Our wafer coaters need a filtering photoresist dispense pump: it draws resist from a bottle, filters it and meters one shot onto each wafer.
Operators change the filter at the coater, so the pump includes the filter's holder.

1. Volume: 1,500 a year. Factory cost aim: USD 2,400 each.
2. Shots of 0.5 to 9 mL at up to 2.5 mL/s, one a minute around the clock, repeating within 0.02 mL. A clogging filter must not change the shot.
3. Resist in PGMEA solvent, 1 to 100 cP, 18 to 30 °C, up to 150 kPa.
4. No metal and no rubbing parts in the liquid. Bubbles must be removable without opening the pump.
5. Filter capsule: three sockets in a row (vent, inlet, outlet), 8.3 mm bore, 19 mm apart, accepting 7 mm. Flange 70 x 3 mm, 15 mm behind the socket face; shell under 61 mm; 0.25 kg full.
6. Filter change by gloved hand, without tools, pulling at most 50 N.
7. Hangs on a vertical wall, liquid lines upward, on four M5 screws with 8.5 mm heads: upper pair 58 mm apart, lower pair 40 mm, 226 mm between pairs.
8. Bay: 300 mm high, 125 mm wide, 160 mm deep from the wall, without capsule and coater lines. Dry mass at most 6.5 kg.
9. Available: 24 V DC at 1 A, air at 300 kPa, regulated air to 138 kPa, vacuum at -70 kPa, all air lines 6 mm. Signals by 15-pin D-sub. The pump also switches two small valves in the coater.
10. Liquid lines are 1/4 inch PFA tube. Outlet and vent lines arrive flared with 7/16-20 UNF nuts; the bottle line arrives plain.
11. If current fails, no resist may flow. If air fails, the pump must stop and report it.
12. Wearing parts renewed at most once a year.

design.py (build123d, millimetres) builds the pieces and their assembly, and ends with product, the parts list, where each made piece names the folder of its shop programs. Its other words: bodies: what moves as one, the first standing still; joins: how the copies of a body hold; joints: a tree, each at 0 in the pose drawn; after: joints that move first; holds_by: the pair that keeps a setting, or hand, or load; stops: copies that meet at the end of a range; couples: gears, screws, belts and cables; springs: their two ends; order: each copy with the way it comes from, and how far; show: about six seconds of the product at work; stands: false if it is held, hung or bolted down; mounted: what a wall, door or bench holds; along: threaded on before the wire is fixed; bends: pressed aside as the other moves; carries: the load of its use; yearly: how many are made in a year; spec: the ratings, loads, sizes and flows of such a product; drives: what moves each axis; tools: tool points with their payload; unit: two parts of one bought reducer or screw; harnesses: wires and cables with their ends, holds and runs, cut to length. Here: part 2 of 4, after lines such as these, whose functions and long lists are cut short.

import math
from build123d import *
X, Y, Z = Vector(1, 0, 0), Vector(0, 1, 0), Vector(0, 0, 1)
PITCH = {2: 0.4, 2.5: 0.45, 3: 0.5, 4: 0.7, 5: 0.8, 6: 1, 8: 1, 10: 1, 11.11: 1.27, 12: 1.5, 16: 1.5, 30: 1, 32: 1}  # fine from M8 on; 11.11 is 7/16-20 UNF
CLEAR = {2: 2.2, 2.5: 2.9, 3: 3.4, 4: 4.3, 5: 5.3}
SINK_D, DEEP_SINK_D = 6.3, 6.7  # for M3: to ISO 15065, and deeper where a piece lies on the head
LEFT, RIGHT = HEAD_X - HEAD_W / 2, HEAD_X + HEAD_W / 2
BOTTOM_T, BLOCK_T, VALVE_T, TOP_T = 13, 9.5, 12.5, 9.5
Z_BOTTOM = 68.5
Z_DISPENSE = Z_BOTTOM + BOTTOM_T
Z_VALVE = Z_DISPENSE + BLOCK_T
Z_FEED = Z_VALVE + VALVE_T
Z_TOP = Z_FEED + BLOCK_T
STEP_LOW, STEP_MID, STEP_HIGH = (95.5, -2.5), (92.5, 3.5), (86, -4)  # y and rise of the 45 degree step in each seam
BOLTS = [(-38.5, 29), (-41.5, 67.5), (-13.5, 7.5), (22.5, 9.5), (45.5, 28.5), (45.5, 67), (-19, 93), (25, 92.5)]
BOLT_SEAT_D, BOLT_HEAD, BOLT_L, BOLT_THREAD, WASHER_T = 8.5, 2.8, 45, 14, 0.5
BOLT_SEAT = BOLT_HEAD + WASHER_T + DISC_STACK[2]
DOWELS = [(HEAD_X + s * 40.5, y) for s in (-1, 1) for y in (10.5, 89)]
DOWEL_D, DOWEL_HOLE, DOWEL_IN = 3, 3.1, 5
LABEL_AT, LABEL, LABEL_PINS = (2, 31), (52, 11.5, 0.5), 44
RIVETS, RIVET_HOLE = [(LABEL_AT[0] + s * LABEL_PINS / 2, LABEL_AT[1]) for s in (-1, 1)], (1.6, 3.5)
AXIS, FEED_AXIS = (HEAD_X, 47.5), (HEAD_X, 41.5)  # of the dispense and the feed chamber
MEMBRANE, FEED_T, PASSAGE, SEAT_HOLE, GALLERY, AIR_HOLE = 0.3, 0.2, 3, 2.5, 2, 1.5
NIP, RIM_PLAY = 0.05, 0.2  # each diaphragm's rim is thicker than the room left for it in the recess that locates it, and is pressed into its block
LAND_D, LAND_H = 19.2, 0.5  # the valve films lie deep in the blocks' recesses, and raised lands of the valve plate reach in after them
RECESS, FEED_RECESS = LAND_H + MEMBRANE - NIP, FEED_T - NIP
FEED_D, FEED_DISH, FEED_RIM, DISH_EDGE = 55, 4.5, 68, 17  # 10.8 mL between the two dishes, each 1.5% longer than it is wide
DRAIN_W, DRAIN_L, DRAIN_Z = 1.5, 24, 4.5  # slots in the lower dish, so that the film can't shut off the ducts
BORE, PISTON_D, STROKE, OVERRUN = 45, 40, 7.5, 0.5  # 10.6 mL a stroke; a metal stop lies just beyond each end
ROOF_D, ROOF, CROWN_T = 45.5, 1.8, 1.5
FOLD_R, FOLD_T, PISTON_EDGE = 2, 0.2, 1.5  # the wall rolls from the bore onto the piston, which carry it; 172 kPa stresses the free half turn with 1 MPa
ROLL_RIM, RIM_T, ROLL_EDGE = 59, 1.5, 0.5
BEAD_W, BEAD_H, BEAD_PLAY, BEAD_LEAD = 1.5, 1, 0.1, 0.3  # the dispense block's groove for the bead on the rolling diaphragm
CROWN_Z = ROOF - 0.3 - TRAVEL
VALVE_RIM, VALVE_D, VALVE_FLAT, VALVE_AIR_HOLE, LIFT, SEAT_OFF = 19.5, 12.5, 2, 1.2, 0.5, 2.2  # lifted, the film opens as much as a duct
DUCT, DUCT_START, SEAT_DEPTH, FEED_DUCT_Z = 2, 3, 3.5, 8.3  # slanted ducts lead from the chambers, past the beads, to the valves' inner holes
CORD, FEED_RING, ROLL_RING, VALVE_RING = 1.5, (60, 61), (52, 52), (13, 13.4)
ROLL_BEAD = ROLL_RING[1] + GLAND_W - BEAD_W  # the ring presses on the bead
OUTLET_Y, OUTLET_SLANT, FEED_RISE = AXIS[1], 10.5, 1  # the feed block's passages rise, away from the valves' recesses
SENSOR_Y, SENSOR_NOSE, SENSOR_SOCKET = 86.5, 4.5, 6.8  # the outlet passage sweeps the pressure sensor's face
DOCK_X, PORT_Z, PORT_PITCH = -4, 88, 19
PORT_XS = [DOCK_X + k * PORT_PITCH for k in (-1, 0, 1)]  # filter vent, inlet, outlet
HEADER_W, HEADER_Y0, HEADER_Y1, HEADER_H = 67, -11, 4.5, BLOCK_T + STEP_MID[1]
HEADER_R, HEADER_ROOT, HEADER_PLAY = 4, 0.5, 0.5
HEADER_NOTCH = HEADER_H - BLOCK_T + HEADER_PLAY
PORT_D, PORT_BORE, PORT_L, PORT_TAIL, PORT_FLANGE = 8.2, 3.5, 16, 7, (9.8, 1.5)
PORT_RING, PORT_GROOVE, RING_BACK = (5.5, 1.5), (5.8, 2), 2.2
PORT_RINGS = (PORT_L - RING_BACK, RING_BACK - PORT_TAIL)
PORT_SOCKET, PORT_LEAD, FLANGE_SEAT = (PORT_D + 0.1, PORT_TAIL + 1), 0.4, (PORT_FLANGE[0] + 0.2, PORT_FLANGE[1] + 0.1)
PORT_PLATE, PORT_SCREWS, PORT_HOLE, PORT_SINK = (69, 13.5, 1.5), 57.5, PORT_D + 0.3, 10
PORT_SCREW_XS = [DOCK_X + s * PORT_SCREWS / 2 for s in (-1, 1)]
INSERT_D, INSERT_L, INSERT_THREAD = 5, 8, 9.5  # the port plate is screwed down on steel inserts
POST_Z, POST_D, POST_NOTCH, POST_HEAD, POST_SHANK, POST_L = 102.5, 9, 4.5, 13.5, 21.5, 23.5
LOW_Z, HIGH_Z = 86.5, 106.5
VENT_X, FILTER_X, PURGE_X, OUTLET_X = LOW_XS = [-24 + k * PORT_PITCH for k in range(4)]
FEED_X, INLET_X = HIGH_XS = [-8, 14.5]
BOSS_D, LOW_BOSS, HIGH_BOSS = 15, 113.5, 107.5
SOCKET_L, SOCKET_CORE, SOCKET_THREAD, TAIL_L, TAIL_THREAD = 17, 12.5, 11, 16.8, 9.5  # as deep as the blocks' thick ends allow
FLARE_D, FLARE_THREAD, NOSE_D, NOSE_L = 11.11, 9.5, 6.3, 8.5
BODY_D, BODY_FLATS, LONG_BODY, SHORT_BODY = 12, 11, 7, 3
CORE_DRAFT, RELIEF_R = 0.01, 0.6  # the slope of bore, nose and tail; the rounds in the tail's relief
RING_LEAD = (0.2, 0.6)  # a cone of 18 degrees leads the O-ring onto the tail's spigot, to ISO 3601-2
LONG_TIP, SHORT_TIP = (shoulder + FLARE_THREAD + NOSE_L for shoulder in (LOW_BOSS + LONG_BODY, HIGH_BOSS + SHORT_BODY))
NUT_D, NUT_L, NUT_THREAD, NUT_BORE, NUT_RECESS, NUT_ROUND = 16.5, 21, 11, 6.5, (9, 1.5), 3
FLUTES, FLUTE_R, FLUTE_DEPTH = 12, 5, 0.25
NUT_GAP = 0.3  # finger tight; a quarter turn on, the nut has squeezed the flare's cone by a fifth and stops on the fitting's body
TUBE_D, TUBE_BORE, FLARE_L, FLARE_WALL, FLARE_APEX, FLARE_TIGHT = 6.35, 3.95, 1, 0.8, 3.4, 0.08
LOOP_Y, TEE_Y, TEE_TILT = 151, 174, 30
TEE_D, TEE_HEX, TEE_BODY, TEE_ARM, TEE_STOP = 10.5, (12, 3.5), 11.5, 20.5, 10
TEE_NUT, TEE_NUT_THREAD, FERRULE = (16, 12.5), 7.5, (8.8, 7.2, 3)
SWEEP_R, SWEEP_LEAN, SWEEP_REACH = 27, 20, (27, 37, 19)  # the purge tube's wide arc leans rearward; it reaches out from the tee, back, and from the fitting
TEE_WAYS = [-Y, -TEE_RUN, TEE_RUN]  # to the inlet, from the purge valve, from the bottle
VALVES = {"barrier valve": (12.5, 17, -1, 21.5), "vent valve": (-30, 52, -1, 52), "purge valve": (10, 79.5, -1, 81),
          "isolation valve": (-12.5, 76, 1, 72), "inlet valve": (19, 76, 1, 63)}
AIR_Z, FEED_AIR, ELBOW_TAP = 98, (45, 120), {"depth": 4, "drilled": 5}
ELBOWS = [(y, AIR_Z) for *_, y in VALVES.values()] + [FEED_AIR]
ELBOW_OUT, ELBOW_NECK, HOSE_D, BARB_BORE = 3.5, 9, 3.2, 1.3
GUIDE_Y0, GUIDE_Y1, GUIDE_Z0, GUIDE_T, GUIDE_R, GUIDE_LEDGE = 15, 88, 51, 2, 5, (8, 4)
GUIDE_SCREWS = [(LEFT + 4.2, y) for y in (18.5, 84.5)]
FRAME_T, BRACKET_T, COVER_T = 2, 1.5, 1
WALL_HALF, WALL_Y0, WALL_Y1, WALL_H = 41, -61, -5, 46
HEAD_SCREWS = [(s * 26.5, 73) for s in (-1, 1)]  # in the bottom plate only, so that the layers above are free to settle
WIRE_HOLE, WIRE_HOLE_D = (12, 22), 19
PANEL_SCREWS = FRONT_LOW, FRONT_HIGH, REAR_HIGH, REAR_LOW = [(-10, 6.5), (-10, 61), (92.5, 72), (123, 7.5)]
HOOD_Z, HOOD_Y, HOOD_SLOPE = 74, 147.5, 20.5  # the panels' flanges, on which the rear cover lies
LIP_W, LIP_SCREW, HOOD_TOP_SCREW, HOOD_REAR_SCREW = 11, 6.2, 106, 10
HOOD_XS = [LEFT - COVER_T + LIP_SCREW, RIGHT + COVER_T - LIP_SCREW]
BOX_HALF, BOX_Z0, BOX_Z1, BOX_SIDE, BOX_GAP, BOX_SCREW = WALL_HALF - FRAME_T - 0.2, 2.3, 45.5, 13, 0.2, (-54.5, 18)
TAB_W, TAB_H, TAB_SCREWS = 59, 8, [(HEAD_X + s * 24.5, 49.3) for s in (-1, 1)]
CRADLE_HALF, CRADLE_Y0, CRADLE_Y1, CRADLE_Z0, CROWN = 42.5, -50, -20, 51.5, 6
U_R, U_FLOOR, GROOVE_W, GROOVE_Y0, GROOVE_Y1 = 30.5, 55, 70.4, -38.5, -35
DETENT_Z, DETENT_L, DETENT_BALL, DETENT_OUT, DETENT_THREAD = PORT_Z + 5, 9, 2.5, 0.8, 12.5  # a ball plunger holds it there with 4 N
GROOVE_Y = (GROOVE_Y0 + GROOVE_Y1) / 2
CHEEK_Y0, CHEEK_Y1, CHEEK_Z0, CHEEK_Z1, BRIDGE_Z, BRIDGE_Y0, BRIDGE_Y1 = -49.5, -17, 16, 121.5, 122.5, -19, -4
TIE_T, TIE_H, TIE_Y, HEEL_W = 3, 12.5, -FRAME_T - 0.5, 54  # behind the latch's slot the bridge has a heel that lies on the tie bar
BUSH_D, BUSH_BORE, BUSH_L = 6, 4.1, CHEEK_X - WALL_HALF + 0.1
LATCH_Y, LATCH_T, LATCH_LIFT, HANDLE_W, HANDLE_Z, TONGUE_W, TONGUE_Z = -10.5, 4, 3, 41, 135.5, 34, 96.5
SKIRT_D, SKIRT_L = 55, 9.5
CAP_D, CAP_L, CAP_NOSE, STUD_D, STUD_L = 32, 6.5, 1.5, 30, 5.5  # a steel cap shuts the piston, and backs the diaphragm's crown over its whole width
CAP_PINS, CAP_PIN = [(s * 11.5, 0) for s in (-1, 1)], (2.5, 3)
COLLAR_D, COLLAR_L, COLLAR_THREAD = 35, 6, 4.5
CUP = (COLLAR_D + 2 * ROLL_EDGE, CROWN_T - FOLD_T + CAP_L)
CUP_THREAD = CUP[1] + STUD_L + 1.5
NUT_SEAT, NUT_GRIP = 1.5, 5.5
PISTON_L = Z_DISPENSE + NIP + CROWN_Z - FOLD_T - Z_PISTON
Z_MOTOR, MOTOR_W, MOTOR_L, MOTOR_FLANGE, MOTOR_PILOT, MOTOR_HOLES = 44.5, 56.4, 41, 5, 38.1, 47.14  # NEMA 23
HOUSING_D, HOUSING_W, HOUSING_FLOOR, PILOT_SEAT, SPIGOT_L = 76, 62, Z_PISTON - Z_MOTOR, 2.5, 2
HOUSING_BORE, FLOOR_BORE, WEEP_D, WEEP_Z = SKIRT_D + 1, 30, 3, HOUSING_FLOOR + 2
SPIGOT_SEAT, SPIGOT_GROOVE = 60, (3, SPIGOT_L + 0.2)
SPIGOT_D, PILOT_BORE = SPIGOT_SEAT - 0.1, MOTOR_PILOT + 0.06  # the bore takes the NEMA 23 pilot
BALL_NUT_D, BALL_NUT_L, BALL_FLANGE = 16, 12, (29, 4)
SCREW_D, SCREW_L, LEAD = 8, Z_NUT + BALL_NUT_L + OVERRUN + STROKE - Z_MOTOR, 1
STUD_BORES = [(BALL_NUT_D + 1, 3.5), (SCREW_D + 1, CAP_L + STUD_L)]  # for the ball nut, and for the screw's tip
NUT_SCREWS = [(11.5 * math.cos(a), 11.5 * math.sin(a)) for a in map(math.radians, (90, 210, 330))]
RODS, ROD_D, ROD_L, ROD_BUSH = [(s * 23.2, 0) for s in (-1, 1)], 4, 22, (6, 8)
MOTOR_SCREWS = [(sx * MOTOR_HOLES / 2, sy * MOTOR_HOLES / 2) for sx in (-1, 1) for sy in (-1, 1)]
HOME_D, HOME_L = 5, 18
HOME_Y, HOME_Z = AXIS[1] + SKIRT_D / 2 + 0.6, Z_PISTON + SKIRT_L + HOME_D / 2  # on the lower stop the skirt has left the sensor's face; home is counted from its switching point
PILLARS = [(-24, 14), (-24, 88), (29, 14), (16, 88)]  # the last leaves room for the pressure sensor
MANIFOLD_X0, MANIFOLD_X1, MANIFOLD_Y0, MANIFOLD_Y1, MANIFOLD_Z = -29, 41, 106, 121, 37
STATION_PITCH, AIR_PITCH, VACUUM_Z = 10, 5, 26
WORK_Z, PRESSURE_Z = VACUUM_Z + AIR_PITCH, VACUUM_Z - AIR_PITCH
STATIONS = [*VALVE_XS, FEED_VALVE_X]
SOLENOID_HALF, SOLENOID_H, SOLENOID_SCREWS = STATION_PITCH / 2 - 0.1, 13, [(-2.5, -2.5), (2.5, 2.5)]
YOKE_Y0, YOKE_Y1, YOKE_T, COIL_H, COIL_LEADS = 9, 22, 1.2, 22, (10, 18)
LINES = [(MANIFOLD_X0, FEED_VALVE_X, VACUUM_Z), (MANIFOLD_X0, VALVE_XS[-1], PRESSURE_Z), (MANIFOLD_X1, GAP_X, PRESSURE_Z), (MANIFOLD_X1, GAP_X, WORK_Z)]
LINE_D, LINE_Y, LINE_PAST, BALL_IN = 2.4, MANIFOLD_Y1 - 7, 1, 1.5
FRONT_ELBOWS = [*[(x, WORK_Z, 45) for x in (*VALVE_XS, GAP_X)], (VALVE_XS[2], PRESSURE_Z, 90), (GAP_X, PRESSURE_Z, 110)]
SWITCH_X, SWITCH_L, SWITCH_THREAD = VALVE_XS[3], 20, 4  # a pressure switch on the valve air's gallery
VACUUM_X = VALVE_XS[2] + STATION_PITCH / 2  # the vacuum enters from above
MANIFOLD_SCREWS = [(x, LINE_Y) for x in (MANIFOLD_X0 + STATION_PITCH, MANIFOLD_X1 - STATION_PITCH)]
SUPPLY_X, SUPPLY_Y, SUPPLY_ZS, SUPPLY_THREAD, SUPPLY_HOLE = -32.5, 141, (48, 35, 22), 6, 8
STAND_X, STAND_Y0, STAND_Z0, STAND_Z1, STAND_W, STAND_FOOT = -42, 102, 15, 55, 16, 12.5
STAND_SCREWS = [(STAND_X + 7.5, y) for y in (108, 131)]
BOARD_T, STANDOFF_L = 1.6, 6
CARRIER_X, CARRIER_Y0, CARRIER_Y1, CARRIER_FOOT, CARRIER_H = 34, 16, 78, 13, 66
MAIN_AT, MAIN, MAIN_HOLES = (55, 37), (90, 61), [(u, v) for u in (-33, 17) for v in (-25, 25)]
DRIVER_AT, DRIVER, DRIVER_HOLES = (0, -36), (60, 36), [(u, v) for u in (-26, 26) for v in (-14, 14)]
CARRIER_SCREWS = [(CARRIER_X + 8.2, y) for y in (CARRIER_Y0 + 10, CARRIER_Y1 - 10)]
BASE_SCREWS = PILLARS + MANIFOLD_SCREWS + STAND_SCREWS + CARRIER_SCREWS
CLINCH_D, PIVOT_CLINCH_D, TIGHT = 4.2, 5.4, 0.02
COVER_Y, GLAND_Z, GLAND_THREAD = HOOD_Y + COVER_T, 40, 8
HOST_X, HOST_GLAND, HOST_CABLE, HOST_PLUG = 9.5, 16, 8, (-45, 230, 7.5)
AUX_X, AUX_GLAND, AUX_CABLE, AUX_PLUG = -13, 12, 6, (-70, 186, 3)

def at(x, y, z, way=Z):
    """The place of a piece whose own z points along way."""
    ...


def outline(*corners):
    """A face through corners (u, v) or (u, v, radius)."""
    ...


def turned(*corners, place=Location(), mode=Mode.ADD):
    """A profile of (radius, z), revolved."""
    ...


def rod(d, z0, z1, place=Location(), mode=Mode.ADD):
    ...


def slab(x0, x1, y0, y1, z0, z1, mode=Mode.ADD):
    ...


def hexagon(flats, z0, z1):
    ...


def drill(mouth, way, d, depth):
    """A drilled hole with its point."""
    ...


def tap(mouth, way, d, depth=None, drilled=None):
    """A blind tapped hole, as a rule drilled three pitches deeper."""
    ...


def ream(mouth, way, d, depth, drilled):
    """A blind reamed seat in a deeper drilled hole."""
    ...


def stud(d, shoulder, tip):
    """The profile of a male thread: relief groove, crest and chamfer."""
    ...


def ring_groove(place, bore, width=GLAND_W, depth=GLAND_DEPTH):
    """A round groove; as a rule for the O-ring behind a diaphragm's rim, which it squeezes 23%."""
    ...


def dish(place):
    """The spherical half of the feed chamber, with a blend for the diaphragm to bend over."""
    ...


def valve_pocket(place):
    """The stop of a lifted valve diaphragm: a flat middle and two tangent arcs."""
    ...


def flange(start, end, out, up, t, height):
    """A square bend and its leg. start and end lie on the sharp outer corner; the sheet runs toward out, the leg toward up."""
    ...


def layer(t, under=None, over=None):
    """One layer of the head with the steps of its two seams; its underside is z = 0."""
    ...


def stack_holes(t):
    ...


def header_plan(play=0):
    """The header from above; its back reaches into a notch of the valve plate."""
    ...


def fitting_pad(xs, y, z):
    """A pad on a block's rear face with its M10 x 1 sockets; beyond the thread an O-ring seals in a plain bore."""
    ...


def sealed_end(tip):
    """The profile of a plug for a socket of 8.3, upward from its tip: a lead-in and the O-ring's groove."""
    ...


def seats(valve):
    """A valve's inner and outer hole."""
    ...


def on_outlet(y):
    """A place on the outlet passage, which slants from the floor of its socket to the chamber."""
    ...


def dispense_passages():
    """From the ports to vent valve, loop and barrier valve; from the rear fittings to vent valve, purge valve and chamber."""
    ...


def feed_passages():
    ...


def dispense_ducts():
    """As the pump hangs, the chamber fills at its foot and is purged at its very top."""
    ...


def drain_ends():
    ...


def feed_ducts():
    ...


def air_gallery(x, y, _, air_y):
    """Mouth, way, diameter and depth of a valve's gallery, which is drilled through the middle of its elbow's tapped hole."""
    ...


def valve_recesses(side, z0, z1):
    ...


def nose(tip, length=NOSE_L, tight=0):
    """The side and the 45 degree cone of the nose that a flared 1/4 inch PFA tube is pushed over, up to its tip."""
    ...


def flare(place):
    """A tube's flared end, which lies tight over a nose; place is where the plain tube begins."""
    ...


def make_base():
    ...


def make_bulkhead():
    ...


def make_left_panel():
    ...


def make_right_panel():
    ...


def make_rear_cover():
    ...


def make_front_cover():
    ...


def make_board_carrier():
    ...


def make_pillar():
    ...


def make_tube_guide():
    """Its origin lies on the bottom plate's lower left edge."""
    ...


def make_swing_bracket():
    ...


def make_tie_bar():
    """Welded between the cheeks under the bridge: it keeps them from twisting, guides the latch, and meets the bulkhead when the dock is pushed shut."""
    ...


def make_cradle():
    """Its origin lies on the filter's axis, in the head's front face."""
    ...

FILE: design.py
def make_retainer_post():
    r, neck, head = POST_D / 2, POST_NOTCH / 2, POST_HEAD / 2
    middle = -LATCH_Y - FRAME_T
    z0, z1 = middle - LATCH_T / 2 - 0.5, middle + LATCH_T / 2 + 0.05
    with BuildPart() as post:
        turned((0, 0), (r, 0), (r, z0), (neck, z0), (neck, z1), (r, z1), (r, POST_SHANK), (head, POST_SHANK), (head, POST_L - 0.3), (head - 0.3, POST_L), (0, POST_L))
        tap((0, 0, 0), Z, 3)
    return post.part


def make_pivot_bush():
    with BuildPart() as bush:
        rod(10, 0, CRADLE_HALF - WALL_HALF - 0.1)
        rod(BUSH_D - 0.08, 0, BUSH_L)
        rod(BUSH_BORE, 0, BUSH_L, mode=Mode.SUBTRACT)
    return bush.part


def make_port():
    """A male filter port; the filter's sockets and the header's are 8.3 across, and squeeze its O-rings 17%. z = 0 is the header's face."""
    r, (root, width), (collar, thick) = PORT_D / 2, PORT_GROOVE, PORT_FLANGE
    low, high = (PORT_RINGS[0] + s * width / 2 for s in (-1, 1))
    with BuildPart() as port:
        turned((PORT_BORE / 2, -PORT_TAIL), *sealed_end(-PORT_TAIL), (r, -thick), (collar / 2, -thick), (collar / 2, 0), (r, 0),
               (r, low), (root / 2, low), (root / 2, high), (r, high), (r, PORT_L, 0.8), (PORT_BORE / 2, PORT_L))
    return port.part


def make_port_plate():
    width, height, t = PORT_PLATE
    with BuildPart() as plate:
        with BuildSketch():
            RectangleRounded(width, height, 1)
            with GridLocations(PORT_SCREWS, 0, 2, 1):
                Circle(CLEAR[2.5] / 2, mode=Mode.SUBTRACT)
        extrude(amount=t)
        with Locations((0, 0, t)), GridLocations(PORT_PITCH, 0, 3, 1):
            CounterSinkHole(PORT_HOLE / 2, PORT_SINK / 2, t, 90)
    return plate.part


# ---------------------------------------------------------------- liquid head

def make_bottom_plate():
    t, seat, r, rim = BOTTOM_T, BOTTOM_T - RIM_T + NIP, BORE / 2, (ROLL_RIM + RIM_PLAY) / 2
    with BuildPart() as plate:
        layer(t, over=STEP_LOW)
        turned((0, 0), (r, 0), (r, seat, ROLL_EDGE), (rim, seat), (rim, t), (0, t), place=Pos(*AXIS), mode=Mode.SUBTRACT)
        ring_groove(at(*AXIS, seat, -Z), ROLL_RING[1])
        ring_groove(Pos(*AXIS), SPIGOT_SEAT - 2 * SPIGOT_GROOVE[0], *SPIGOT_GROOVE)
        for x, y in BOLTS:
            rod(4, 0, t, Pos(x, y), Mode.SUBTRACT)
        for x, y in DOWELS:
            ream((x, y, t), -Z, DOWEL_D - TIGHT, DOWEL_IN + 0.5, DOWEL_IN + 1.5)
        rod(10, 0, t, Pos(on_outlet(SENSOR_Y)), Mode.SUBTRACT)  # M10 x 1 for the pressure sensor
        for x, y in MOTOR_SCREWS:
            tap((AXIS[0] + x, AXIS[1] + y, 0), Z, 4)
        for x, y in PILLARS:
            tap((x, y, 0), Z, 4)
        for x, y in GUIDE_SCREWS:
            tap((x, y, 0), Z, 3)
        for x, z in HEAD_SCREWS:
            tap((x, 0, z - Z_BOTTOM), Y, 3)
        for side, way in ((LEFT, X), (RIGHT, -X)):
            tap((side, REAR_HIGH[0], REAR_HIGH[1] - Z_BOTTOM), way, 3)
    return plate.part


def make_dispense_block():
    t, z, port_z = BLOCK_T, LOW_Z - Z_DISPENSE, PORT_Z - Z_DISPENSE
    barrier, vent, purge = seats("barrier valve"), seats("vent valve"), seats("purge valve")
    socket = PORT_SOCKET[0] / 2
    with BuildPart() as block:
        layer(t, STEP_LOW, STEP_MID)
        extrude(header_plan(), HEADER_H)
        fillet(block.edges().filter_by(Axis.Z).filter_by_position(Axis.Y, 0, 0.1).sort_by(Axis.X)[1:-1], HEADER_ROOT)
        fitting_pad(LOW_XS, LOW_BOSS, z)
        stack_holes(t)
        rod(ROOF_D, 0, ROOF, Pos(*AXIS), Mode.SUBTRACT)
        ring_groove(Pos(*AXIS), ROLL_BEAD, BEAD_W, BEAD_H)
        valve_recesses(-1, t - RECESS, t)
        for x in PORT_XS:
            for d, depth in (PORT_SOCKET, FLANGE_SEAT):
                rod(d, 0, depth, at(x, HEADER_Y0, port_z, Y), Mode.SUBTRACT)
        chamfer(block.edges().filter_by(GeomType.CIRCLE).filter_by(lambda e: abs(2 * e.radius - PORT_SOCKET[0]) < 0.01).group_by(Axis.Y)[0], PORT_LEAD)
        for x in PORT_SCREW_XS:
            tap((x, HEADER_Y0, port_z), Y, INSERT_D, INSERT_THREAD)
        turned((0, 0), (socket + PORT_LEAD, 0), (socket, PORT_LEAD), (socket, SENSOR_SOCKET), (0, SENSOR_SOCKET), place=Pos(on_outlet(SENSOR_Y)), mode=Mode.SUBTRACT)
        for line in dispense_passages() + dispense_ducts():
            drill(*line)
        for hole in (barrier[1], *vent, purge[1]):
            drill(hole + Z * t, -Z, SEAT_HOLE, t - z)
        for hole in (barrier[0], purge[0]):
            drill(hole + Z * t, -Z, SEAT_HOLE, SEAT_DEPTH + DUCT / 2)
        drill(on_outlet(OUTLET_Y), Z, SEAT_HOLE, z)
    return block.part


def make_valve_plate():
    t, z = VALVE_T, AIR_Z - Z_VALVE
    with BuildPart() as plate:
        layer(t, STEP_MID, STEP_HIGH)
        extrude(header_plan(HEADER_PLAY), HEADER_NOTCH, mode=Mode.SUBTRACT)
        stack_holes(t)
        for valve in VALVES.values():
            *_, side, air_y = valve
            place = Pos(0, 0, -Z_VALVE) * valve_place(*valve)
            rod(LAND_D, 0, LAND_H, place)
            ring_groove(place, VALVE_RING[1])
            valve_pocket(place)
            drill(*air_gallery(*valve))
            drill(place.position, Z * -side, VALVE_AIR_HOLE, abs(place.position.Z - z))
            tap((LEFT, air_y, z), X, 3, **ELBOW_TAP)
    return plate.part


def make_feed_block():
    t, z = BLOCK_T, HIGH_Z - Z_FEED
    with BuildPart() as block:
        layer(t, under=STEP_HIGH)
        fitting_pad(HIGH_XS, HIGH_BOSS, z)
        slab(LEFT, RIGHT, 0, HIGH_BOSS, STEP_HIGH[1], t, Mode.INTERSECT)
        stack_holes(t)
        valve_recesses(1, 0, RECESS)
        rod(FEED_RIM + RIM_PLAY, t - FEED_RECESS, t, Pos(*FEED_AXIS), Mode.SUBTRACT)
        dish(at(*FEED_AXIS, t - FEED_RECESS, -Z))
        for valve, drain_end in drain_ends().items():
            inner, outer = seats(valve)
            drill(inner, Z, SEAT_HOLE, SEAT_DEPTH + DUCT / 2)
            drill(outer, Z, SEAT_HOLE, z + FEED_RISE)
            with BuildSketch(Plane.XY.offset(DRAIN_Z)):
                SlotCenterPoint((drain_end + Vector(FEED_AXIS)) / 2, drain_end, DRAIN_W)
            extrude(amount=t, mode=Mode.SUBTRACT)
        for line in feed_passages() + feed_ducts():
            drill(*line)
    return block.part


def make_top_plate():
    t, y, z = TOP_T, FEED_AIR[0], FEED_AIR[1] - Z_TOP
    with BuildPart() as plate:
        layer(t)
        stack_holes(t)
        for bolt in BOLTS:
            rod(BOLT_SEAT_D, t - BOLT_SEAT, t, Pos(*bolt), Mode.SUBTRACT)
        ring_groove(Pos(*FEED_AXIS), FEED_RING[1])
        dish(Pos(*FEED_AXIS))
        drill((LEFT, y, z), X, GALLERY, FEED_AXIS[0] - LEFT + 1)
        drill((FEED_AXIS[0], y, 0), Z, AIR_HOLE, z)
        tap((LEFT, y, z), X, 3)
        for rivet in RIVETS:
            drill((*rivet, t), -Z, *RIVET_HOLE)
    return plate.part


def make_name_plate():
    with BuildPart() as plate:
        with BuildSketch():
            RectangleRounded(*LABEL[:2], 0.5)
            with GridLocations(LABEL_PINS, 0, 2, 1):
                Circle(0.9, mode=Mode.SUBTRACT)
        extrude(amount=LABEL[2])
    return plate.part


def make_valve_diaphragm():
    """Flat film: left to itself it lies shut on both holes. Valve air holds it there, and vacuum opens it."""
    with BuildPart() as diaphragm:
        rod(VALVE_RIM, 0, MEMBRANE)
    return diaphragm.part


def make_feed_diaphragm():
    """Flat film, drawn as it is cut. Running in at 300 kPa stretches it by 1.5% for good."""
    with BuildPart() as diaphragm:
        rod(FEED_RIM, 0, FEED_T)
    return diaphragm.part


def make_rolling_diaphragm():
    """A top hat, drawn as it is turned."""
    rim, outer, inner, collar, core = ROLL_RIM / 2, BORE / 2, BORE / 2 - FOLD_T, COLLAR_D / 2, (CAP_D - PITCH[CAP_D]) / 2
    web, seat, mouth = CROWN_Z - FOLD_T, CROWN_Z - CROWN_T, CROWN_Z - CROWN_T - COLLAR_L
    r0, r1, flank = ROLL_BEAD / 2 + BEAD_PLAY, ROLL_BEAD / 2 + BEAD_W - BEAD_PLAY, BEAD_H - BEAD_LEAD
    bead = [(r0, 0), (r0, flank), (r0 + BEAD_LEAD, BEAD_H), (r1 - BEAD_LEAD, BEAD_H), (r1, flank), (r1, 0)]
    with BuildPart() as diaphragm:
        turned((0, CROWN_Z), (inner, CROWN_Z, FOLD_R - FOLD_T), (inner, 0, ROLL_EDGE), *bead, (rim, 0), (rim, -RIM_T), (outer, -RIM_T, ROLL_EDGE),
               (outer, web, FOLD_R), (collar, web, ROLL_EDGE), (collar, mouth), (core, mouth), (core, seat), (0, seat))
        rod(CAP_D, mouth, mouth + COLLAR_THREAD, mode=Mode.SUBTRACT)
    return diaphragm.part


def flare_fitting(body):
    """A slim moulded nipple: M10 x 1 and a spigot for the O-ring in the block; 7/16-20 UNF and a nose for the flared tube, which grips its side
    and seals on its cone. Two small flats on the parting line take a spanner while the nut is turned."""
    thread, tip = body + FLARE_THREAD, body + FLARE_THREAD + NOSE_L
    r, bore, plug, (spigot, length) = BODY_D / 2, PASSAGE / 2, PORT_D / 2, PORT_GROOVE
    first, second, *tail = stud(10, 0, -TAIL_THREAD)
    with BuildPart() as fitting:
        turned((bore, body), (bore + CORE_DRAFT * (TAIL_L + body), -TAIL_L),
               (spigot / 2 - RING_LEAD[0], -TAIL_L), (spigot / 2, RING_LEAD[1] - TAIL_L), (spigot / 2, length - TAIL_L, 0.3),
               (plug - CORE_DRAFT * (TAIL_L - TAIL_THREAD), length - TAIL_L), (plug, -TAIL_THREAD), *tail[::-1], (*second, RELIEF_R), (*first, RELIEF_R),
               (r, 0), (r, body), (FLARE_D / 2, body), *stud(FLARE_D, body, thread)[-2:], *nose(tip), (bore + CORE_DRAFT * (tip - body), tip))
        for s in (-1, 1):
            slab(s * BODY_FLATS / 2, s * BODY_D, -r, r, 0, thread, Mode.SUBTRACT)
    return fitting.part


def make_long_fitting():
    return flare_fitting(LONG_BODY)


def make_short_fitting():
    return flare_fitting(SHORT_BODY)


def make_flare_nut():
    """Moulded, with 1 degree of draft; its thread is formed on a core that unscrews. A 45 degree seat presses the tube on the nose's cone."""
    r, throat, bore, draft = NUT_D / 2, NUT_BORE / 2, NOSE_D / 2 + FLARE_WALL + 0.1, math.tan(math.radians(1))
    apex = FLARE_THREAD + NOSE_L - NUT_GAP + FLARE_APEX
    recess, floor = NUT_RECESS[0] / 2, NUT_L - NUT_RECESS[1]  # the crown is cored out
    with BuildPart() as nut:
        turned((r, 0), (r - draft * NUT_L, NUT_L, NUT_ROUND), (recess + 0.3, NUT_L), (recess, floor, 1), (throat + 0.1, floor),
               (throat, apex - throat), (bore, apex - bore, 0.5), (bore + 0.1, NUT_THREAD + 0.8), (FLARE_D / 2, NUT_THREAD + 0.8, 0.8), (FLARE_D / 2, 0))
        for flute in PolarLocations(r + FLUTE_R - FLUTE_DEPTH, FLUTES, 180 / FLUTES):
            rod(2 * FLUTE_R, -1, NUT_L, flute * Rot(0, -1, 0), Mode.SUBTRACT)
    return nut.part


def tube_section(plane):
    with BuildSketch(plane, mode=Mode.PRIVATE) as section:
        Circle(TUBE_D / 2)
        Circle(TUBE_BORE / 2, mode=Mode.SUBTRACT)
    return section.sketch


def flared_tube(line, flares=1):
    """A PFA tube along its centre line, with a flare before its start, or at both ends."""
    with BuildPart() as tube:
        ends = [Plane(line @ 0, z_dir=line % 0), Plane(line @ 1, z_dir=-(line % 1))]
        sweep(tube_section(ends[0]), line)
        for plane in ends[:flares]:
            flare(plane.location)
    return tube.part


def loop_line():
    """From the feed block round the steel valve plate; the origin is the tip of the lower fitting."""
    span, leg = round(math.hypot(FEED_X - FILTER_X, HIGH_Z - LOW_Z), 2), LOOP_Y - LONG_TIP
    with BuildLine() as line:
        Line((0, FLARE_L), (0, leg))
        TangentArc((0, leg), (span, leg), tangent=Y)
        Line((span, leg), (span, SHORT_TIP - LONG_TIP + FLARE_L))
    return line.wire()


def inlet_line():
    with BuildLine() as line:
        Line((0, FLARE_L), (0, TEE_Y - TEE_STOP - SHORT_TIP))
    return line.wire()


def purge_line():
    """It returns what is purged to the inlet line; the origin is the tee's middle."""
    tip, way, (out, back, rearward) = Vector(PURGE_X - INLET_X, LONG_TIP - TEE_Y, LOW_Z - HIGH_Z), TEE_WAYS[1], SWEEP_REACH
    under = way * out + way.cross(Y).rotate(Axis((0, 0, 0), way), -SWEEP_LEAN) * 2 * SWEEP_R
    with BuildLine() as line:
        FilletPolyline(tip + Y * FLARE_L, tip + Y * rearward, under - way * back, under, radius=SWEEP_R)
        TangentArc(under, way * out, tangent=way)
        Line(way * out, way * TEE_STOP)
    return line.wire()


def make_feed_loop():
    return flared_tube(loop_line(), 2)


def make_inlet_tube():
    return flared_tube(inlet_line())


def make_purge_tube():
    return flared_tube(purge_line())


# ---------------------------------------------------------------- dispense drive

def make_piston():
    with BuildPart() as piston:
        rod(PISTON_D, 0, PISTON_L)
        fillet(piston.edges().sort_by(Axis.Z)[-1], PISTON_EDGE)
        rod(SKIRT_D, 0, SKIRT_L)
        chamfer(piston.edges().filter_by(GeomType.CIRCLE).group_by(SortBy.RADIUS)[-1], 0.2)
        rod(FLOOR_BORE, 0, NUT_SEAT, mode=Mode.SUBTRACT)  # the ball nut finds its own middle before its screws are tightened
        rod(STUD_BORES[0][0], 0, PISTON_L, mode=Mode.SUBTRACT)
        for d, depth in (CUP, (STUD_D, CUP_THREAD), (STUD_D - PITCH[STUD_D], PISTON_L - NUT_SEAT - NUT_GRIP)):
            rod(d, PISTON_L - depth, PISTON_L, mode=Mode.SUBTRACT)
        for x, y in RODS:
            rod(ROD_BUSH[0], 0, SKIRT_L, Pos(x, y), Mode.SUBTRACT)
        for x, y in NUT_SCREWS:
            rod(CLEAR[3], 0, NUT_SEAT + NUT_GRIP, Pos(x, y), Mode.SUBTRACT)
    return piston.part


def make_piston_cap():
    """z = 0 is its shoulder, which a pin spanner draws down on the piston once the ball nut's screws are tight."""
    root, crest = CAP_D / 2 - 0.7, CAP_L - CAP_NOSE
    with BuildPart() as cap:
        turned((0, -STUD_L), *stud(STUD_D, 0, -STUD_L)[::-1], (CAP_D / 2, 0), (CAP_D / 2, crest - 0.7), (root, crest), (root, CAP_L, ROLL_EDGE), (0, CAP_L))
        for d, depth in STUD_BORES:
            rod(d, -STUD_L, depth - STUD_L, mode=Mode.SUBTRACT)
        for x, y in CAP_PINS:
            drill((x, y, CAP_L), -Z, *CAP_PIN)
    return cap.part


def make_piston_housing():
    h, bore, spigot, pilot = Z_BOTTOM - Z_MOTOR, HOUSING_BORE / 2, SPIGOT_D / 2, PILOT_BORE / 2
    top = h + SPIGOT_L
    with BuildPart() as housing:
        turned((pilot, 0), (HOUSING_D / 2, 0), (HOUSING_D / 2, h), (spigot, h), (spigot, top - 0.5), (spigot - 0.5, top), (bore, top),
               (bore, HOUSING_FLOOR), (FLOOR_BORE / 2, HOUSING_FLOOR), (FLOOR_BORE / 2, PILOT_SEAT), (pilot, PILOT_SEAT))
        Box(HOUSING_W, HOUSING_W, 3 * h, mode=Mode.INTERSECT)
        for x, y in MOTOR_SCREWS:
            rod(CLEAR[4], 0, h, Pos(x, y), Mode.SUBTRACT)
        for x, y in RODS:
            rod(ROD_D - TIGHT, 0, HOUSING_FLOOR, Pos(x, y), Mode.SUBTRACT)
        rod(WEEP_D, 0, HOUSING_W / 2, at(0, 0, WEEP_Z, -Y), Mode.SUBTRACT)  # breather and weep hole; the pump hangs dock down
        rod(HOME_D, bore - 0.5, HOUSING_W / 2, at(0, 0, HOME_Z - Z_MOTOR, Y), Mode.SUBTRACT)  # M5 x 0.5 for the home sensor
    return housing.part


# ---------------------------------------------------------------- air and boards

def gallery(start, last, z):
    """Mouth, way, diameter and depth of one of the manifold's galleries."""
    return Vector(start, LINE_Y, z), X * math.copysign(1, last - start), LINE_D, abs(last - start) + LINE_PAST

def make_air_manifold():
    with BuildPart() as manifold:
        slab(MANIFOLD_X0, MANIFOLD_X1, MANIFOLD_Y0, MANIFOLD_Y1, FRAME_T, MANIFOLD_Z)
        for line in LINES:
            drill(*gallery(*line))
        for x in STATIONS:
            for z in (WORK_Z, VACUUM_Z, PRESSURE_Z):
                drill((x, MANIFOLD_Y1, z), -Y, GALLERY, MANIFOLD_Y1 - LINE_Y + LINE_PAST)
            for u, v in SOLENOID_SCREWS:
                tap((x + u, MANIFOLD_Y1, VACUUM_Z - v), -Y, 2)
        for x, z, _ in FRONT_ELBOWS:
            tap((x, MANIFOLD_Y0, z), Y, 3)
        tap((SWITCH_X, MANIFOLD_Y0, PRESSURE_Z), Y, 5)
        tap((VACUUM_X, LINE_Y, MANIFOLD_Z), -Z, 3)
        drill((VACUUM_X, LINE_Y, MANIFOLD_Z), -Z, 3 - PITCH[3], MANIFOLD_Z - VACUUM_Z + LINE_PAST)
        for x, y in MANIFOLD_SCREWS:
            tap((x, y, FRAME_T), Z, 3)
    return manifold.part


def make_supply_stand():
    """It carries the three supply barbs."""
    t, bend = BRACKET_T, 2 * BRACKET_T
    rear, low = SUPPLY_Y - bend, FRAME_T + bend
    with BuildPart() as stand:
        extrude(Plane.YZ.offset(STAND_X) * outline((STAND_Y0, low), (rear - t, low), (rear - t, STAND_Z0, 0.7), (rear, STAND_Z0), (rear, STAND_Z1),
                                                   (rear - 9, STAND_Z1, 2), (STAND_Y0, STAND_Z0, 2)), t)
        flange((STAND_X, STAND_Y0, FRAME_T), (STAND_X, rear - t, FRAME_T), -Z, X, t, STAND_FOOT)
        flange((STAND_X, SUPPLY_Y, STAND_Z0), (STAND_X, SUPPLY_Y, STAND_Z1), Y, X, t, STAND_W)
        fillet(stand.edges().filter_by(Axis.Y).group_by(Axis.X)[-1], 2)
        for z in SUPPLY_ZS:
            rod(CLEAR[5], 0, t, at(SUPPLY_X, SUPPLY_Y, z, -Y), Mode.SUBTRACT)
        for x, y in STAND_SCREWS:
            rod(CLINCH_D, 0, t, at(x, y, FRAME_T), Mode.SUBTRACT)
    return stand.part


def board(size, holes):
    with BuildPart() as bare:
        with BuildSketch():
            RectangleRounded(*size, 1)
            with Locations(*holes):
                Circle(1.6, mode=Mode.SUBTRACT)
        extrude(amount=BOARD_T)
    return bare.part


def make_main_board():
    return board(MAIN, MAIN_HOLES)


def make_driver_board():
    return board(DRIVER, DRIVER_HOLES)


# ---------------------------------------------------------------- bought parts

def make_tube(outer, inner, length):
    with BuildPart() as tube:
        rod(outer, 0, length)
        rod(inner, 0, length, mode=Mode.SUBTRACT)
    return tube.part


def shank(d, length):
    return [(0, -length), (0.38 * d, -length), (d / 2, 0.12 * d - length)]


def cross_recess(d, top):
    wing = outline((-0.15 * d, top - 0.5 * d), (0.15 * d, top - 0.5 * d), (0.55 * d, top), (-0.55 * d, top))
    for plane in (Plane.XZ, Plane.YZ):
        extrude(plane * wing, 0.11 * d, both=True, mode=Mode.SUBTRACT)


def make_pan_screw(d, length, head=None):
    width, height = head or {2: (4, 1.6), 2.5: (5, 2.1), 3: (5.6, 2.4), 4: (8, 3.1)}[d]
    with BuildPart() as screw:
        turned(*shank(d, length), (d / 2, 0), (width / 2, 0), (width / 2, 0.7 * height, 0.4 * height), (0.2 * width, height), (0, height))
        cross_recess(d, height)
    return screw.part


def make_flat_screw(length, slotted=False):
    """Countersunk M3; its origin lies in the face of the work."""
    top = (5.5 - SINK_D) / 2
    with BuildPart() as screw:
        turned(*shank(3, length), (1.5, top - 1.25), (2.75, top), (2.75, 0), (0, 0))
        if slotted:
            Box(6, 0.8, 1.4, rotation=(0, 0, -50), mode=Mode.SUBTRACT)
        else:
            cross_recess(3, 0)
    return screw.part


def make_cap_screw(d, length, head=None):
    (width, key), head = {2: (3.8, 1.5), 3: (5.5, 2.5), 4: (7, 3)}[d], head or d
    with BuildPart() as screw:
        turned(*shank(d, length), (d / 2, 0), (width / 2, 0), (width / 2, head - 0.1 * d), (width / 2 - 0.1 * d, head), (0, head))
        with BuildSketch(Plane.XY.offset(head)):
            RegularPolygon(key / 2, 6, major_radius=False)
        extrude(amount=-0.55 * head, mode=Mode.SUBTRACT)
    return screw.part


def make_thin_nut(d, flats, height):
    with BuildPart() as nut:
        hexagon(flats, 0, height)
        rod(d, 0, height, mode=Mode.SUBTRACT)
    return nut.part


def make_clinch_nut(d):
    hole, width, height = {3: (CLINCH_D, 6.3, 1.5), 4: (PIVOT_CLINCH_D, 7.9, 2)}[d]
    with BuildPart() as nut:
        turned((d / 2, -0.9), (hole / 2, -0.9), (hole / 2, 0), (width / 2, 0), (width / 2, height), (d / 2, height))
    return nut.part


def make_dowel(d, length):
    with BuildPart() as pin:
        rod(d, 0, length)
        chamfer(pin.edges().filter_by(GeomType.CIRCLE), d / 10)
    return pin.part


def make_stud(d, length):
    with BuildPart() as pin:
        rod(d, 0, length)
        chamfer(pin.edges().sort_by(Axis.Z)[-1], 0.12 * d)
    return pin.part


def make_drive_rivet():
    with BuildPart() as rivet:
        turned((0, -3), (0.8, -3), (0.8, 0), (1.4, 0), (1.4, 0.9, 0.8), (0, 0.9))
        for ridge in PolarLocations(0.6, 3):  # the three grooves raise the shank to 1.68
            rod(0.48, -2.5, 0, ridge)
    return rivet.part


def make_o_ring(bore, cord):
    with BuildPart() as ring:
        Torus((bore + cord) / 2, cord / 2)
    return ring.part


def make_ball(d):
    with BuildPart() as ball:
        Sphere(d / 2)
    return ball.part


def make_grommet():
    r, t = WIRE_HOLE_D / 2, FRAME_T
    with BuildPart() as grommet:
        turned((r - 1.5, -1.5, 0.7), (r + 2, -1.5, 1), (r + 2, 0), (r, 0), (r, t), (r + 2, t), (r + 2, t + 1.5, 1), (r - 1.5, t + 1.5, 0.7))
    return grommet.part


def barb(z):
    """The end of a fitting for 3.2 x 2 tube, from its shoulder at z."""
    return [(1, z), (1, z + 2), (1.3, z + 2), (0.95, z + 4.5), (0, z + 4.5)]


def make_air_elbow():
    """A banjo elbow; the barb points along its own y."""
    place = at(0, 0, ELBOW_OUT, Y)
    with BuildPart() as elbow:
        rod(3, -3, 0)
        rod(7.6, 0, 6.5)
        hexagon(8, 6.5, 9)
        turned((0, 0), (2.4, 0), (2.4, 6), (2, 6), (2, 7), (2.4, 7), (2.4, ELBOW_NECK), *barb(ELBOW_NECK), place=place)
        with Locations((0, 0, 9)):
            Box(10, 0.7, 1.6, rotation=(0, 0, 25), mode=Mode.SUBTRACT)
        rod(1.6, -3, ELBOW_OUT + 1, mode=Mode.SUBTRACT)
        rod(BARB_BORE, 0, ELBOW_NECK + 5, place, Mode.SUBTRACT)
    return elbow.part


def make_supply_barb():
    """A bulkhead fitting: 6 mm tube outside, 3.2 mm tube inside."""
    with BuildPart() as fitting:
        turned(*[(r, -z) for r, z in barb(SUPPLY_THREAD)[::-1]], (2.5, -SUPPLY_THREAD), (2.5, 5), (2, 5), (2, 9.5), (2.5, 9.5), (2, 12), (2.5, 12),
               (1.9, 14.5), (0, 14.5))
        hexagon(7, 0, 5)
        rod(2.5, -4, 15, mode=Mode.SUBTRACT)
        rod(BARB_BORE, -15, 0, mode=Mode.SUBTRACT)
    return fitting.part


def make_solenoid_valve():
    """The valve's body, with working, vacuum and pressure port in its sole; yoke and coil lie toward +y."""
    half, end, middle = SOLENOID_HALF, YOKE_Y0, SOLENOID_H / 2
    with BuildPart() as valve:
        slab(-half, half, -end, end, 0, SOLENOID_H)
        chamfer(valve.edges().filter_by_position(Axis.Z, 1, SOLENOID_H), 0.5)
        turned((0, 0), (1.8, 0), (1.8, 2), (1.1, 2), (1.1, 0.8), (0, 0.8), place=at(0, -end, middle, Y), mode=Mode.SUBTRACT)  # the sunk button of the manual override
        for screw in SOLENOID_SCREWS:
            rod(CLEAR[2], 0, SOLENOID_H, Pos(screw), Mode.SUBTRACT)
            rod(4, SOLENOID_H - 2, SOLENOID_H, Pos(screw), Mode.SUBTRACT)
        for k in (-1, 0, 1):
            rod(1.5, 0, 3, Pos(0, k * AIR_PITCH), Mode.SUBTRACT)
    return valve.part


def make_solenoid_yoke():
    """The steel strap that closes the coil's field; the core is riveted in its foot."""
    half, t, low, high = SOLENOID_HALF - 0.1, YOKE_T, 0.5, SOLENOID_H - 0.5
    strap = outline((YOKE_Y0, high), (YOKE_Y0, low, 1.5), (YOKE_Y1, low, 1.5), (YOKE_Y1, high),
                    (YOKE_Y1 - t, high), (YOKE_Y1 - t, low + t), (YOKE_Y0 + t, low + t), (YOKE_Y0 + t, high))
    with BuildPart() as yoke:
        extrude(Plane.YZ * strap, half, both=True)
        rod(4, 0, 0.6, at(0, YOKE_Y1, SOLENOID_H / 2, Y))
    return yoke.part


def make_solenoid_coil():
    """The moulded winding, and its terminal box with a sleeve for each lead."""
    half, top, foot, (mouth, middle) = SOLENOID_HALF - 0.3, YOKE_Y0 + YOKE_T, YOKE_Y1 - YOKE_T, COIL_LEADS
    with BuildPart() as coil:
        slab(0.6 - half, half - 0.6, top + 1.3, YOKE_Y1, SOLENOID_H, COIL_H)
        fillet(coil.edges(), 1)
        rod(2 * half, top, foot, at(0, 0, SOLENOID_H / 2, Y))
        slab(-2.5, 2.5, top + 2.5, foot - 1, SOLENOID_H / 2, SOLENOID_H)
        for s in (-1, 1):
            rod(2, mouth, foot, at(s * 1.5, 0, middle, Y))
    return coil.part


def make_motor_case():
    with BuildPart() as case:
        with BuildSketch():
            RectangleRounded(MOTOR_W, MOTOR_W, 4)
            with Locations(*MOTOR_SCREWS):
                Circle(2.25, mode=Mode.SUBTRACT)
        extrude(amount=-MOTOR_FLANGE)
        turned((0, -MOTOR_L), (28, -MOTOR_L, 2), (28, -MOTOR_FLANGE), (0, -MOTOR_FLANGE))
        rod(MOTOR_PILOT, 0, 1.6)
        slab(-5, 5, -30, -26, 5 - MOTOR_L, 11 - MOTOR_L)  # lead outlet
        rod(SCREW_D + 0.1, 4 - MOTOR_L, 1.6, mode=Mode.SUBTRACT)
    return case.part


def make_motor_screw():
    with BuildPart() as screw:
        rod(SCREW_D, 4 - MOTOR_L, SCREW_L)
        chamfer(screw.edges().sort_by(Axis.Z)[-1], 0.6)
    return screw.part


def make_ball_nut():
    """Preloaded by oversize balls; the face of its tapped flange is z = 0."""
    d, t = BALL_FLANGE
    with BuildPart() as nut:
        rod(d, -t, 0)
        rod(BALL_NUT_D, 0, BALL_NUT_L)
        rod(SCREW_D + 0.1, -t, BALL_NUT_L, mode=Mode.SUBTRACT)
        for x, y in NUT_SCREWS:
            rod(3, -t, 0, Pos(x, y), Mode.SUBTRACT)
    return nut.part


def make_pressure_sensor():
    """z = 0 is the dispense block's underside. It seals on the side of its nose, so only the liquid presses on its face."""
    with BuildPart() as sensor:
        turned((0, SENSOR_NOSE), *[(r, -z) for r, z in sealed_end(-SENSOR_NOSE)], (PORT_D / 2, -3), (0, -3))
        rod(10, -BOTTOM_T, -3)
        hexagon(12, -BOTTOM_T - 5, -BOTTOM_T)
        rod(11, -BOTTOM_T - 12, -BOTTOM_T - 5)
    return sensor.part


def make_air_switch():
    with BuildPart() as switch:
        rod(5, -SWITCH_THREAD, 0)
        hexagon(8, 0, 7)
        rod(10, 7, SWITCH_L)
        rod(GALLERY, -SWITCH_THREAD, 0, mode=Mode.SUBTRACT)
    return switch.part


def make_ball_plunger():
    """The end of its body is z = 0."""
    with BuildPart() as plunger:
        rod(4, -DETENT_L, 0)
        with Locations((0, 0, DETENT_OUT - DETENT_BALL / 2)):
            Sphere(DETENT_BALL / 2)
        with Locations((0, 0, -DETENT_L)):
            Box(4, 0.6, 1.6, mode=Mode.SUBTRACT)
    return plunger.part


def make_home_sensor():
    with BuildPart() as sensor:
        rod(HOME_D, 0, HOME_L)
    return sensor.part


def ferrule(z):
    """The flank of a tee nut's ferrule, from its tip to its root at z."""
    root, tip, length = FERRULE
    return [(tip / 2, z - length), (root / 2, z)]


def make_tee():
    """A union tee with three compression ends: each tube stands on the floor of its socket, whose mouth closes the nut's ferrule on it."""
    (flats, length), socket = TEE_HEX, (TUBE_D - FLARE_TIGHT) / 2
    with BuildPart(mode=Mode.PRIVATE) as arm:
        hexagon(flats, TEE_BODY - length, TEE_BODY)
        turned((0, TEE_BODY), *stud(FLARE_D, TEE_BODY, TEE_ARM), (0, TEE_ARM))
        turned((0, TEE_STOP), (socket, TEE_STOP), (socket, TEE_ARM - FERRULE[2]), *ferrule(TEE_ARM), (0, TEE_ARM), mode=Mode.SUBTRACT)
    branch, _, run = places = [at(0, 0, 0, way) for way in TEE_WAYS]
    with BuildPart() as tee:
        rod(TEE_D, length - TEE_BODY, TEE_BODY - length, run)
        rod(TEE_D - 0.5, 0, TEE_BODY - length, branch)
        with Locations(*places):
            add(arm.part)
        rod(TUBE_BORE, -TEE_STOP, TEE_STOP, run, Mode.SUBTRACT)
        rod(TUBE_BORE - 0.2, 0, TEE_STOP, branch, Mode.SUBTRACT)
    return tee.part


def make_tee_nut():
    """Its ferrule is moulded with it, and is drawn tight on the tube."""
    (flats, length), floor, grip = TEE_NUT, TEE_NUT_THREAD, (TUBE_D - FLARE_TIGHT) / 2
    r = 0.55 * flats
    with BuildPart() as nut:
        hexagon(flats, 0, length)
        turned((FLARE_D / 2, 0), (r, 0, 1), (r, length, 2.5), (NUT_BORE / 2, length), (grip, floor), (grip, floor - FERRULE[2]), *ferrule(floor),
               (FLARE_D / 2, floor), mode=Mode.INTERSECT)
    return nut.part


def make_gland(d, cable):
    """A cable gland, drawn tight on its cable; the panel's outer face is z = 0."""
    r, top = d / 2, d + 7
    with BuildPart() as gland:
        turned((0, -GLAND_THREAD), (r, -GLAND_THREAD), (r, 5), (r + 1, 5), (r + 1, top, 3), (0, top))
        hexagon(d + 3, 0, 3)
        hexagon(d + 3, 6, top - 6)
        rod(cable, -GLAND_THREAD, top, mode=Mode.SUBTRACT)
    return gland.part


def make_host_plug():
    """D-sub, 15 pins, in its hood; the cable enters at the origin, and the pins point to -x."""
    neck, shoulder, face, half = 10, -17, -35, 20
    with BuildPart() as plug:
        side = [(0, neck, 2), (shoulder, neck + 2, 1), (shoulder, half, 2), (face, half, 1.5)]
        extrude(outline(*side, *[(x, -y, r) for x, y, r in side[::-1]]), HOST_PLUG[2], both=True)
        chamfer(plug.edges().filter_by(Plane.XY), 0.8)
        extrude(Plane.YZ.offset(face) * outline((-13, 4.2, 2.5), (13, 4.2, 2.5), (11.5, -4.2, 2.5), (-11.5, -4.2, 2.5)), -6)
        for s in (-1, 1):
            rod(2.8, face - 4, shoulder, at(0, s * 16.65, 0, X))  # jack screws
            rod(5, shoulder, shoulder + 4, at(0, s * 16.65, 0, X))
            turned((1.5, 0), (2.5, 0), (2.5, -1), (1.5, -1), place=Pos(-10, s * 6, HOST_PLUG[2]), mode=Mode.SUBTRACT)  # the hood's screws
    return plug.part


def make_valve_plug():
    """A crimp housing with ten ways; the wires enter at the origin, and it points to -x."""
    with BuildPart() as plug:
        slab(-12, 0, -13.5, 13.5, -AUX_PLUG[2], AUX_PLUG[2])
        slab(-1.5, 0, -14.3, 14.3, -AUX_PLUG[2], AUX_PLUG[2] + 1)
        with Locations((-10, 0)), GridLocations(0, 2.5, 1, 10):
            Box(4, 1.2, 1.2, mode=Mode.SUBTRACT)
    return plug.part


def valve_place(x, y, side, _):
    """On the steel behind a valve's diaphragm, pointing the way that it lifts."""
    return at(x, y, (Z_FEED if side > 0 else Z_VALVE) + side * LAND_H, Z * -side)


def elbow_places():
    """Six on the head, eight on the manifold's front and one on its top."""
    return [*[at(LEFT, y, z, -X) for y, z in ELBOWS], *[at(x, MANIFOLD_Y0, z, -Y) * Rot(0, 0, turn) for x, z, turn in FRONT_ELBOWS],
            at(VACUUM_X, LINE_Y, MANIFOLD_Z) * Rot(0, 0, 90)]


if __name__ == "__main__":
    drive = Pos(*AXIS)
    sides = ((-1, LEFT - COVER_T), (1, RIGHT + COVER_T))
    low_fittings = [at(x, LOW_BOSS, LOW_Z, Y) for x in LOW_XS]
    high_fittings = [at(x, HIGH_BOSS, HIGH_Z, Y) for x in HIGH_XS]
    ports = [at(x, HEADER_Y0, PORT_Z, -Y) for x in PORT_XS]
    tee, sensor = Pos(INLET_X, TEE_Y, HIGH_Z), Pos(on_outlet(SENSOR_Y) + Z * Z_DISPENSE)
    valves = [valve_place(*v) for v in VALVES.values()]
    stations = [at(x, MANIFOLD_Y1, VACUUM_Z, Y) for x in STATIONS]
    supplies = [at(SUPPLY_X, SUPPLY_Y, z, Y) for z in SUPPLY_ZS]
    loop_way = Vector(FEED_X - FILTER_X, 0, HIGH_Z - LOW_Z)
    pan_screw, flat_screw, slotted_screw = make_pan_screw(3, 5), make_flat_screw(6), make_flat_screw(6, True)
    clinch_nut, standoff, port_ring = make_clinch_nut(3), make_tube(CLINCH_D, 3, STANDOFF_L), make_o_ring(*PORT_RING)
    flare_nut, supply_barb = make_flare_nut(), make_supply_barb()
    solenoid_valve, solenoid_yoke, solenoid_coil = make_solenoid_valve(), make_solenoid_yoke(), make_solenoid_coil()

    def each(piece, places):
        return [place * piece for place in places]

    assembly = Compound(children=[
        Location() * make_base(),  # Base-1
        Location() * make_bulkhead(),  # Bulkhead-1
        Pos(LEFT - COVER_T, 0, 0) * make_left_panel(),  # Left panel-1
        Pos(RIGHT + COVER_T, 0, 0) * make_right_panel(),  # Right panel-1
        Location() * make_rear_cover(),  # Rear cover-1
        Location() * make_front_cover(),  # Front cover-1
        Pos(CARRIER_X, 0, FRAME_T) * make_board_carrier(),  # Board carrier-1
        Pos(LEFT, 0, Z_BOTTOM) * make_tube_guide(),  # Tube guide-1
        *each(make_pillar(), [Pos(x, y, FRAME_T) for x, y in PILLARS]),  # Pillar
        *each(flat_screw, [at(x, y, 0, -Z) for x, y in BASE_SCREWS]),  # Base screw
        *each(slotted_screw, [at(x, -FRAME_T, z, -Y) for x, z in HEAD_SCREWS]),  # Bulkhead screw
        *each(pan_screw, [at(x, y, z, X * s) for s, x in sides for y, z in PANEL_SCREWS]),  # Panel screw
        *each(pan_screw, [at(x, HOOD_TOP_SCREW, HOOD_Z + COVER_T) for x in HOOD_XS]),  # Cover screw
        *each(pan_screw, [at(x, COVER_Y, HOOD_REAR_SCREW, Y) for x in HOOD_XS]),  # Cover screw
        *each(pan_screw, [at(x, -FRAME_T - COVER_T, z, -Y) for x, z in TAB_SCREWS]),  # Cover screw
        *each(flat_screw, [at(s * WALL_HALF, *BOX_SCREW, X * s) for s in (-1, 1)]),  # Wall screw
        *each(clinch_nut, [at(x, HOOD_TOP_SCREW, HOOD_Z - COVER_T, -Z) for x in HOOD_XS]),  # Clinch nut
        *each(clinch_nut, [at(x, HOOD_Y - COVER_T, HOOD_REAR_SCREW, -Y) for x in HOOD_XS]),  # Clinch nut
        *each(clinch_nut, [at(s * (BOX_HALF - COVER_T), *BOX_SCREW, X * -s) for s in (-1, 1)]),  # Clinch nut
        *each(clinch_nut, [Pos(x, y, FRAME_T + BRACKET_T) for x, y in STAND_SCREWS + CARRIER_SCREWS]),  # Clinch nut
        *each(make_pan_screw(3, 8), [at(x, y, Z_BOTTOM - GUIDE_LEDGE[1], -Z) for x, y in GUIDE_SCREWS]),  # Tube guide screw
        at(WIRE_HOLE[0], 0, WIRE_HOLE[1], -Y) * make_grommet(),  # Grommet-1

        Location() * make_swing_bracket(),  # Swing bracket-1
        at(0, TIE_Y, BRIDGE_Z - BRACKET_T, -Y) * make_tie_bar(),  # Tie bar-1
        Pos(DOCK_X, 0, PORT_Z) * make_cradle(),  # Cradle-1
        at(DOCK_X + GROOVE_W / 2, GROOVE_Y, DETENT_Z, -X) * make_ball_plunger(),  # Ball plunger-1
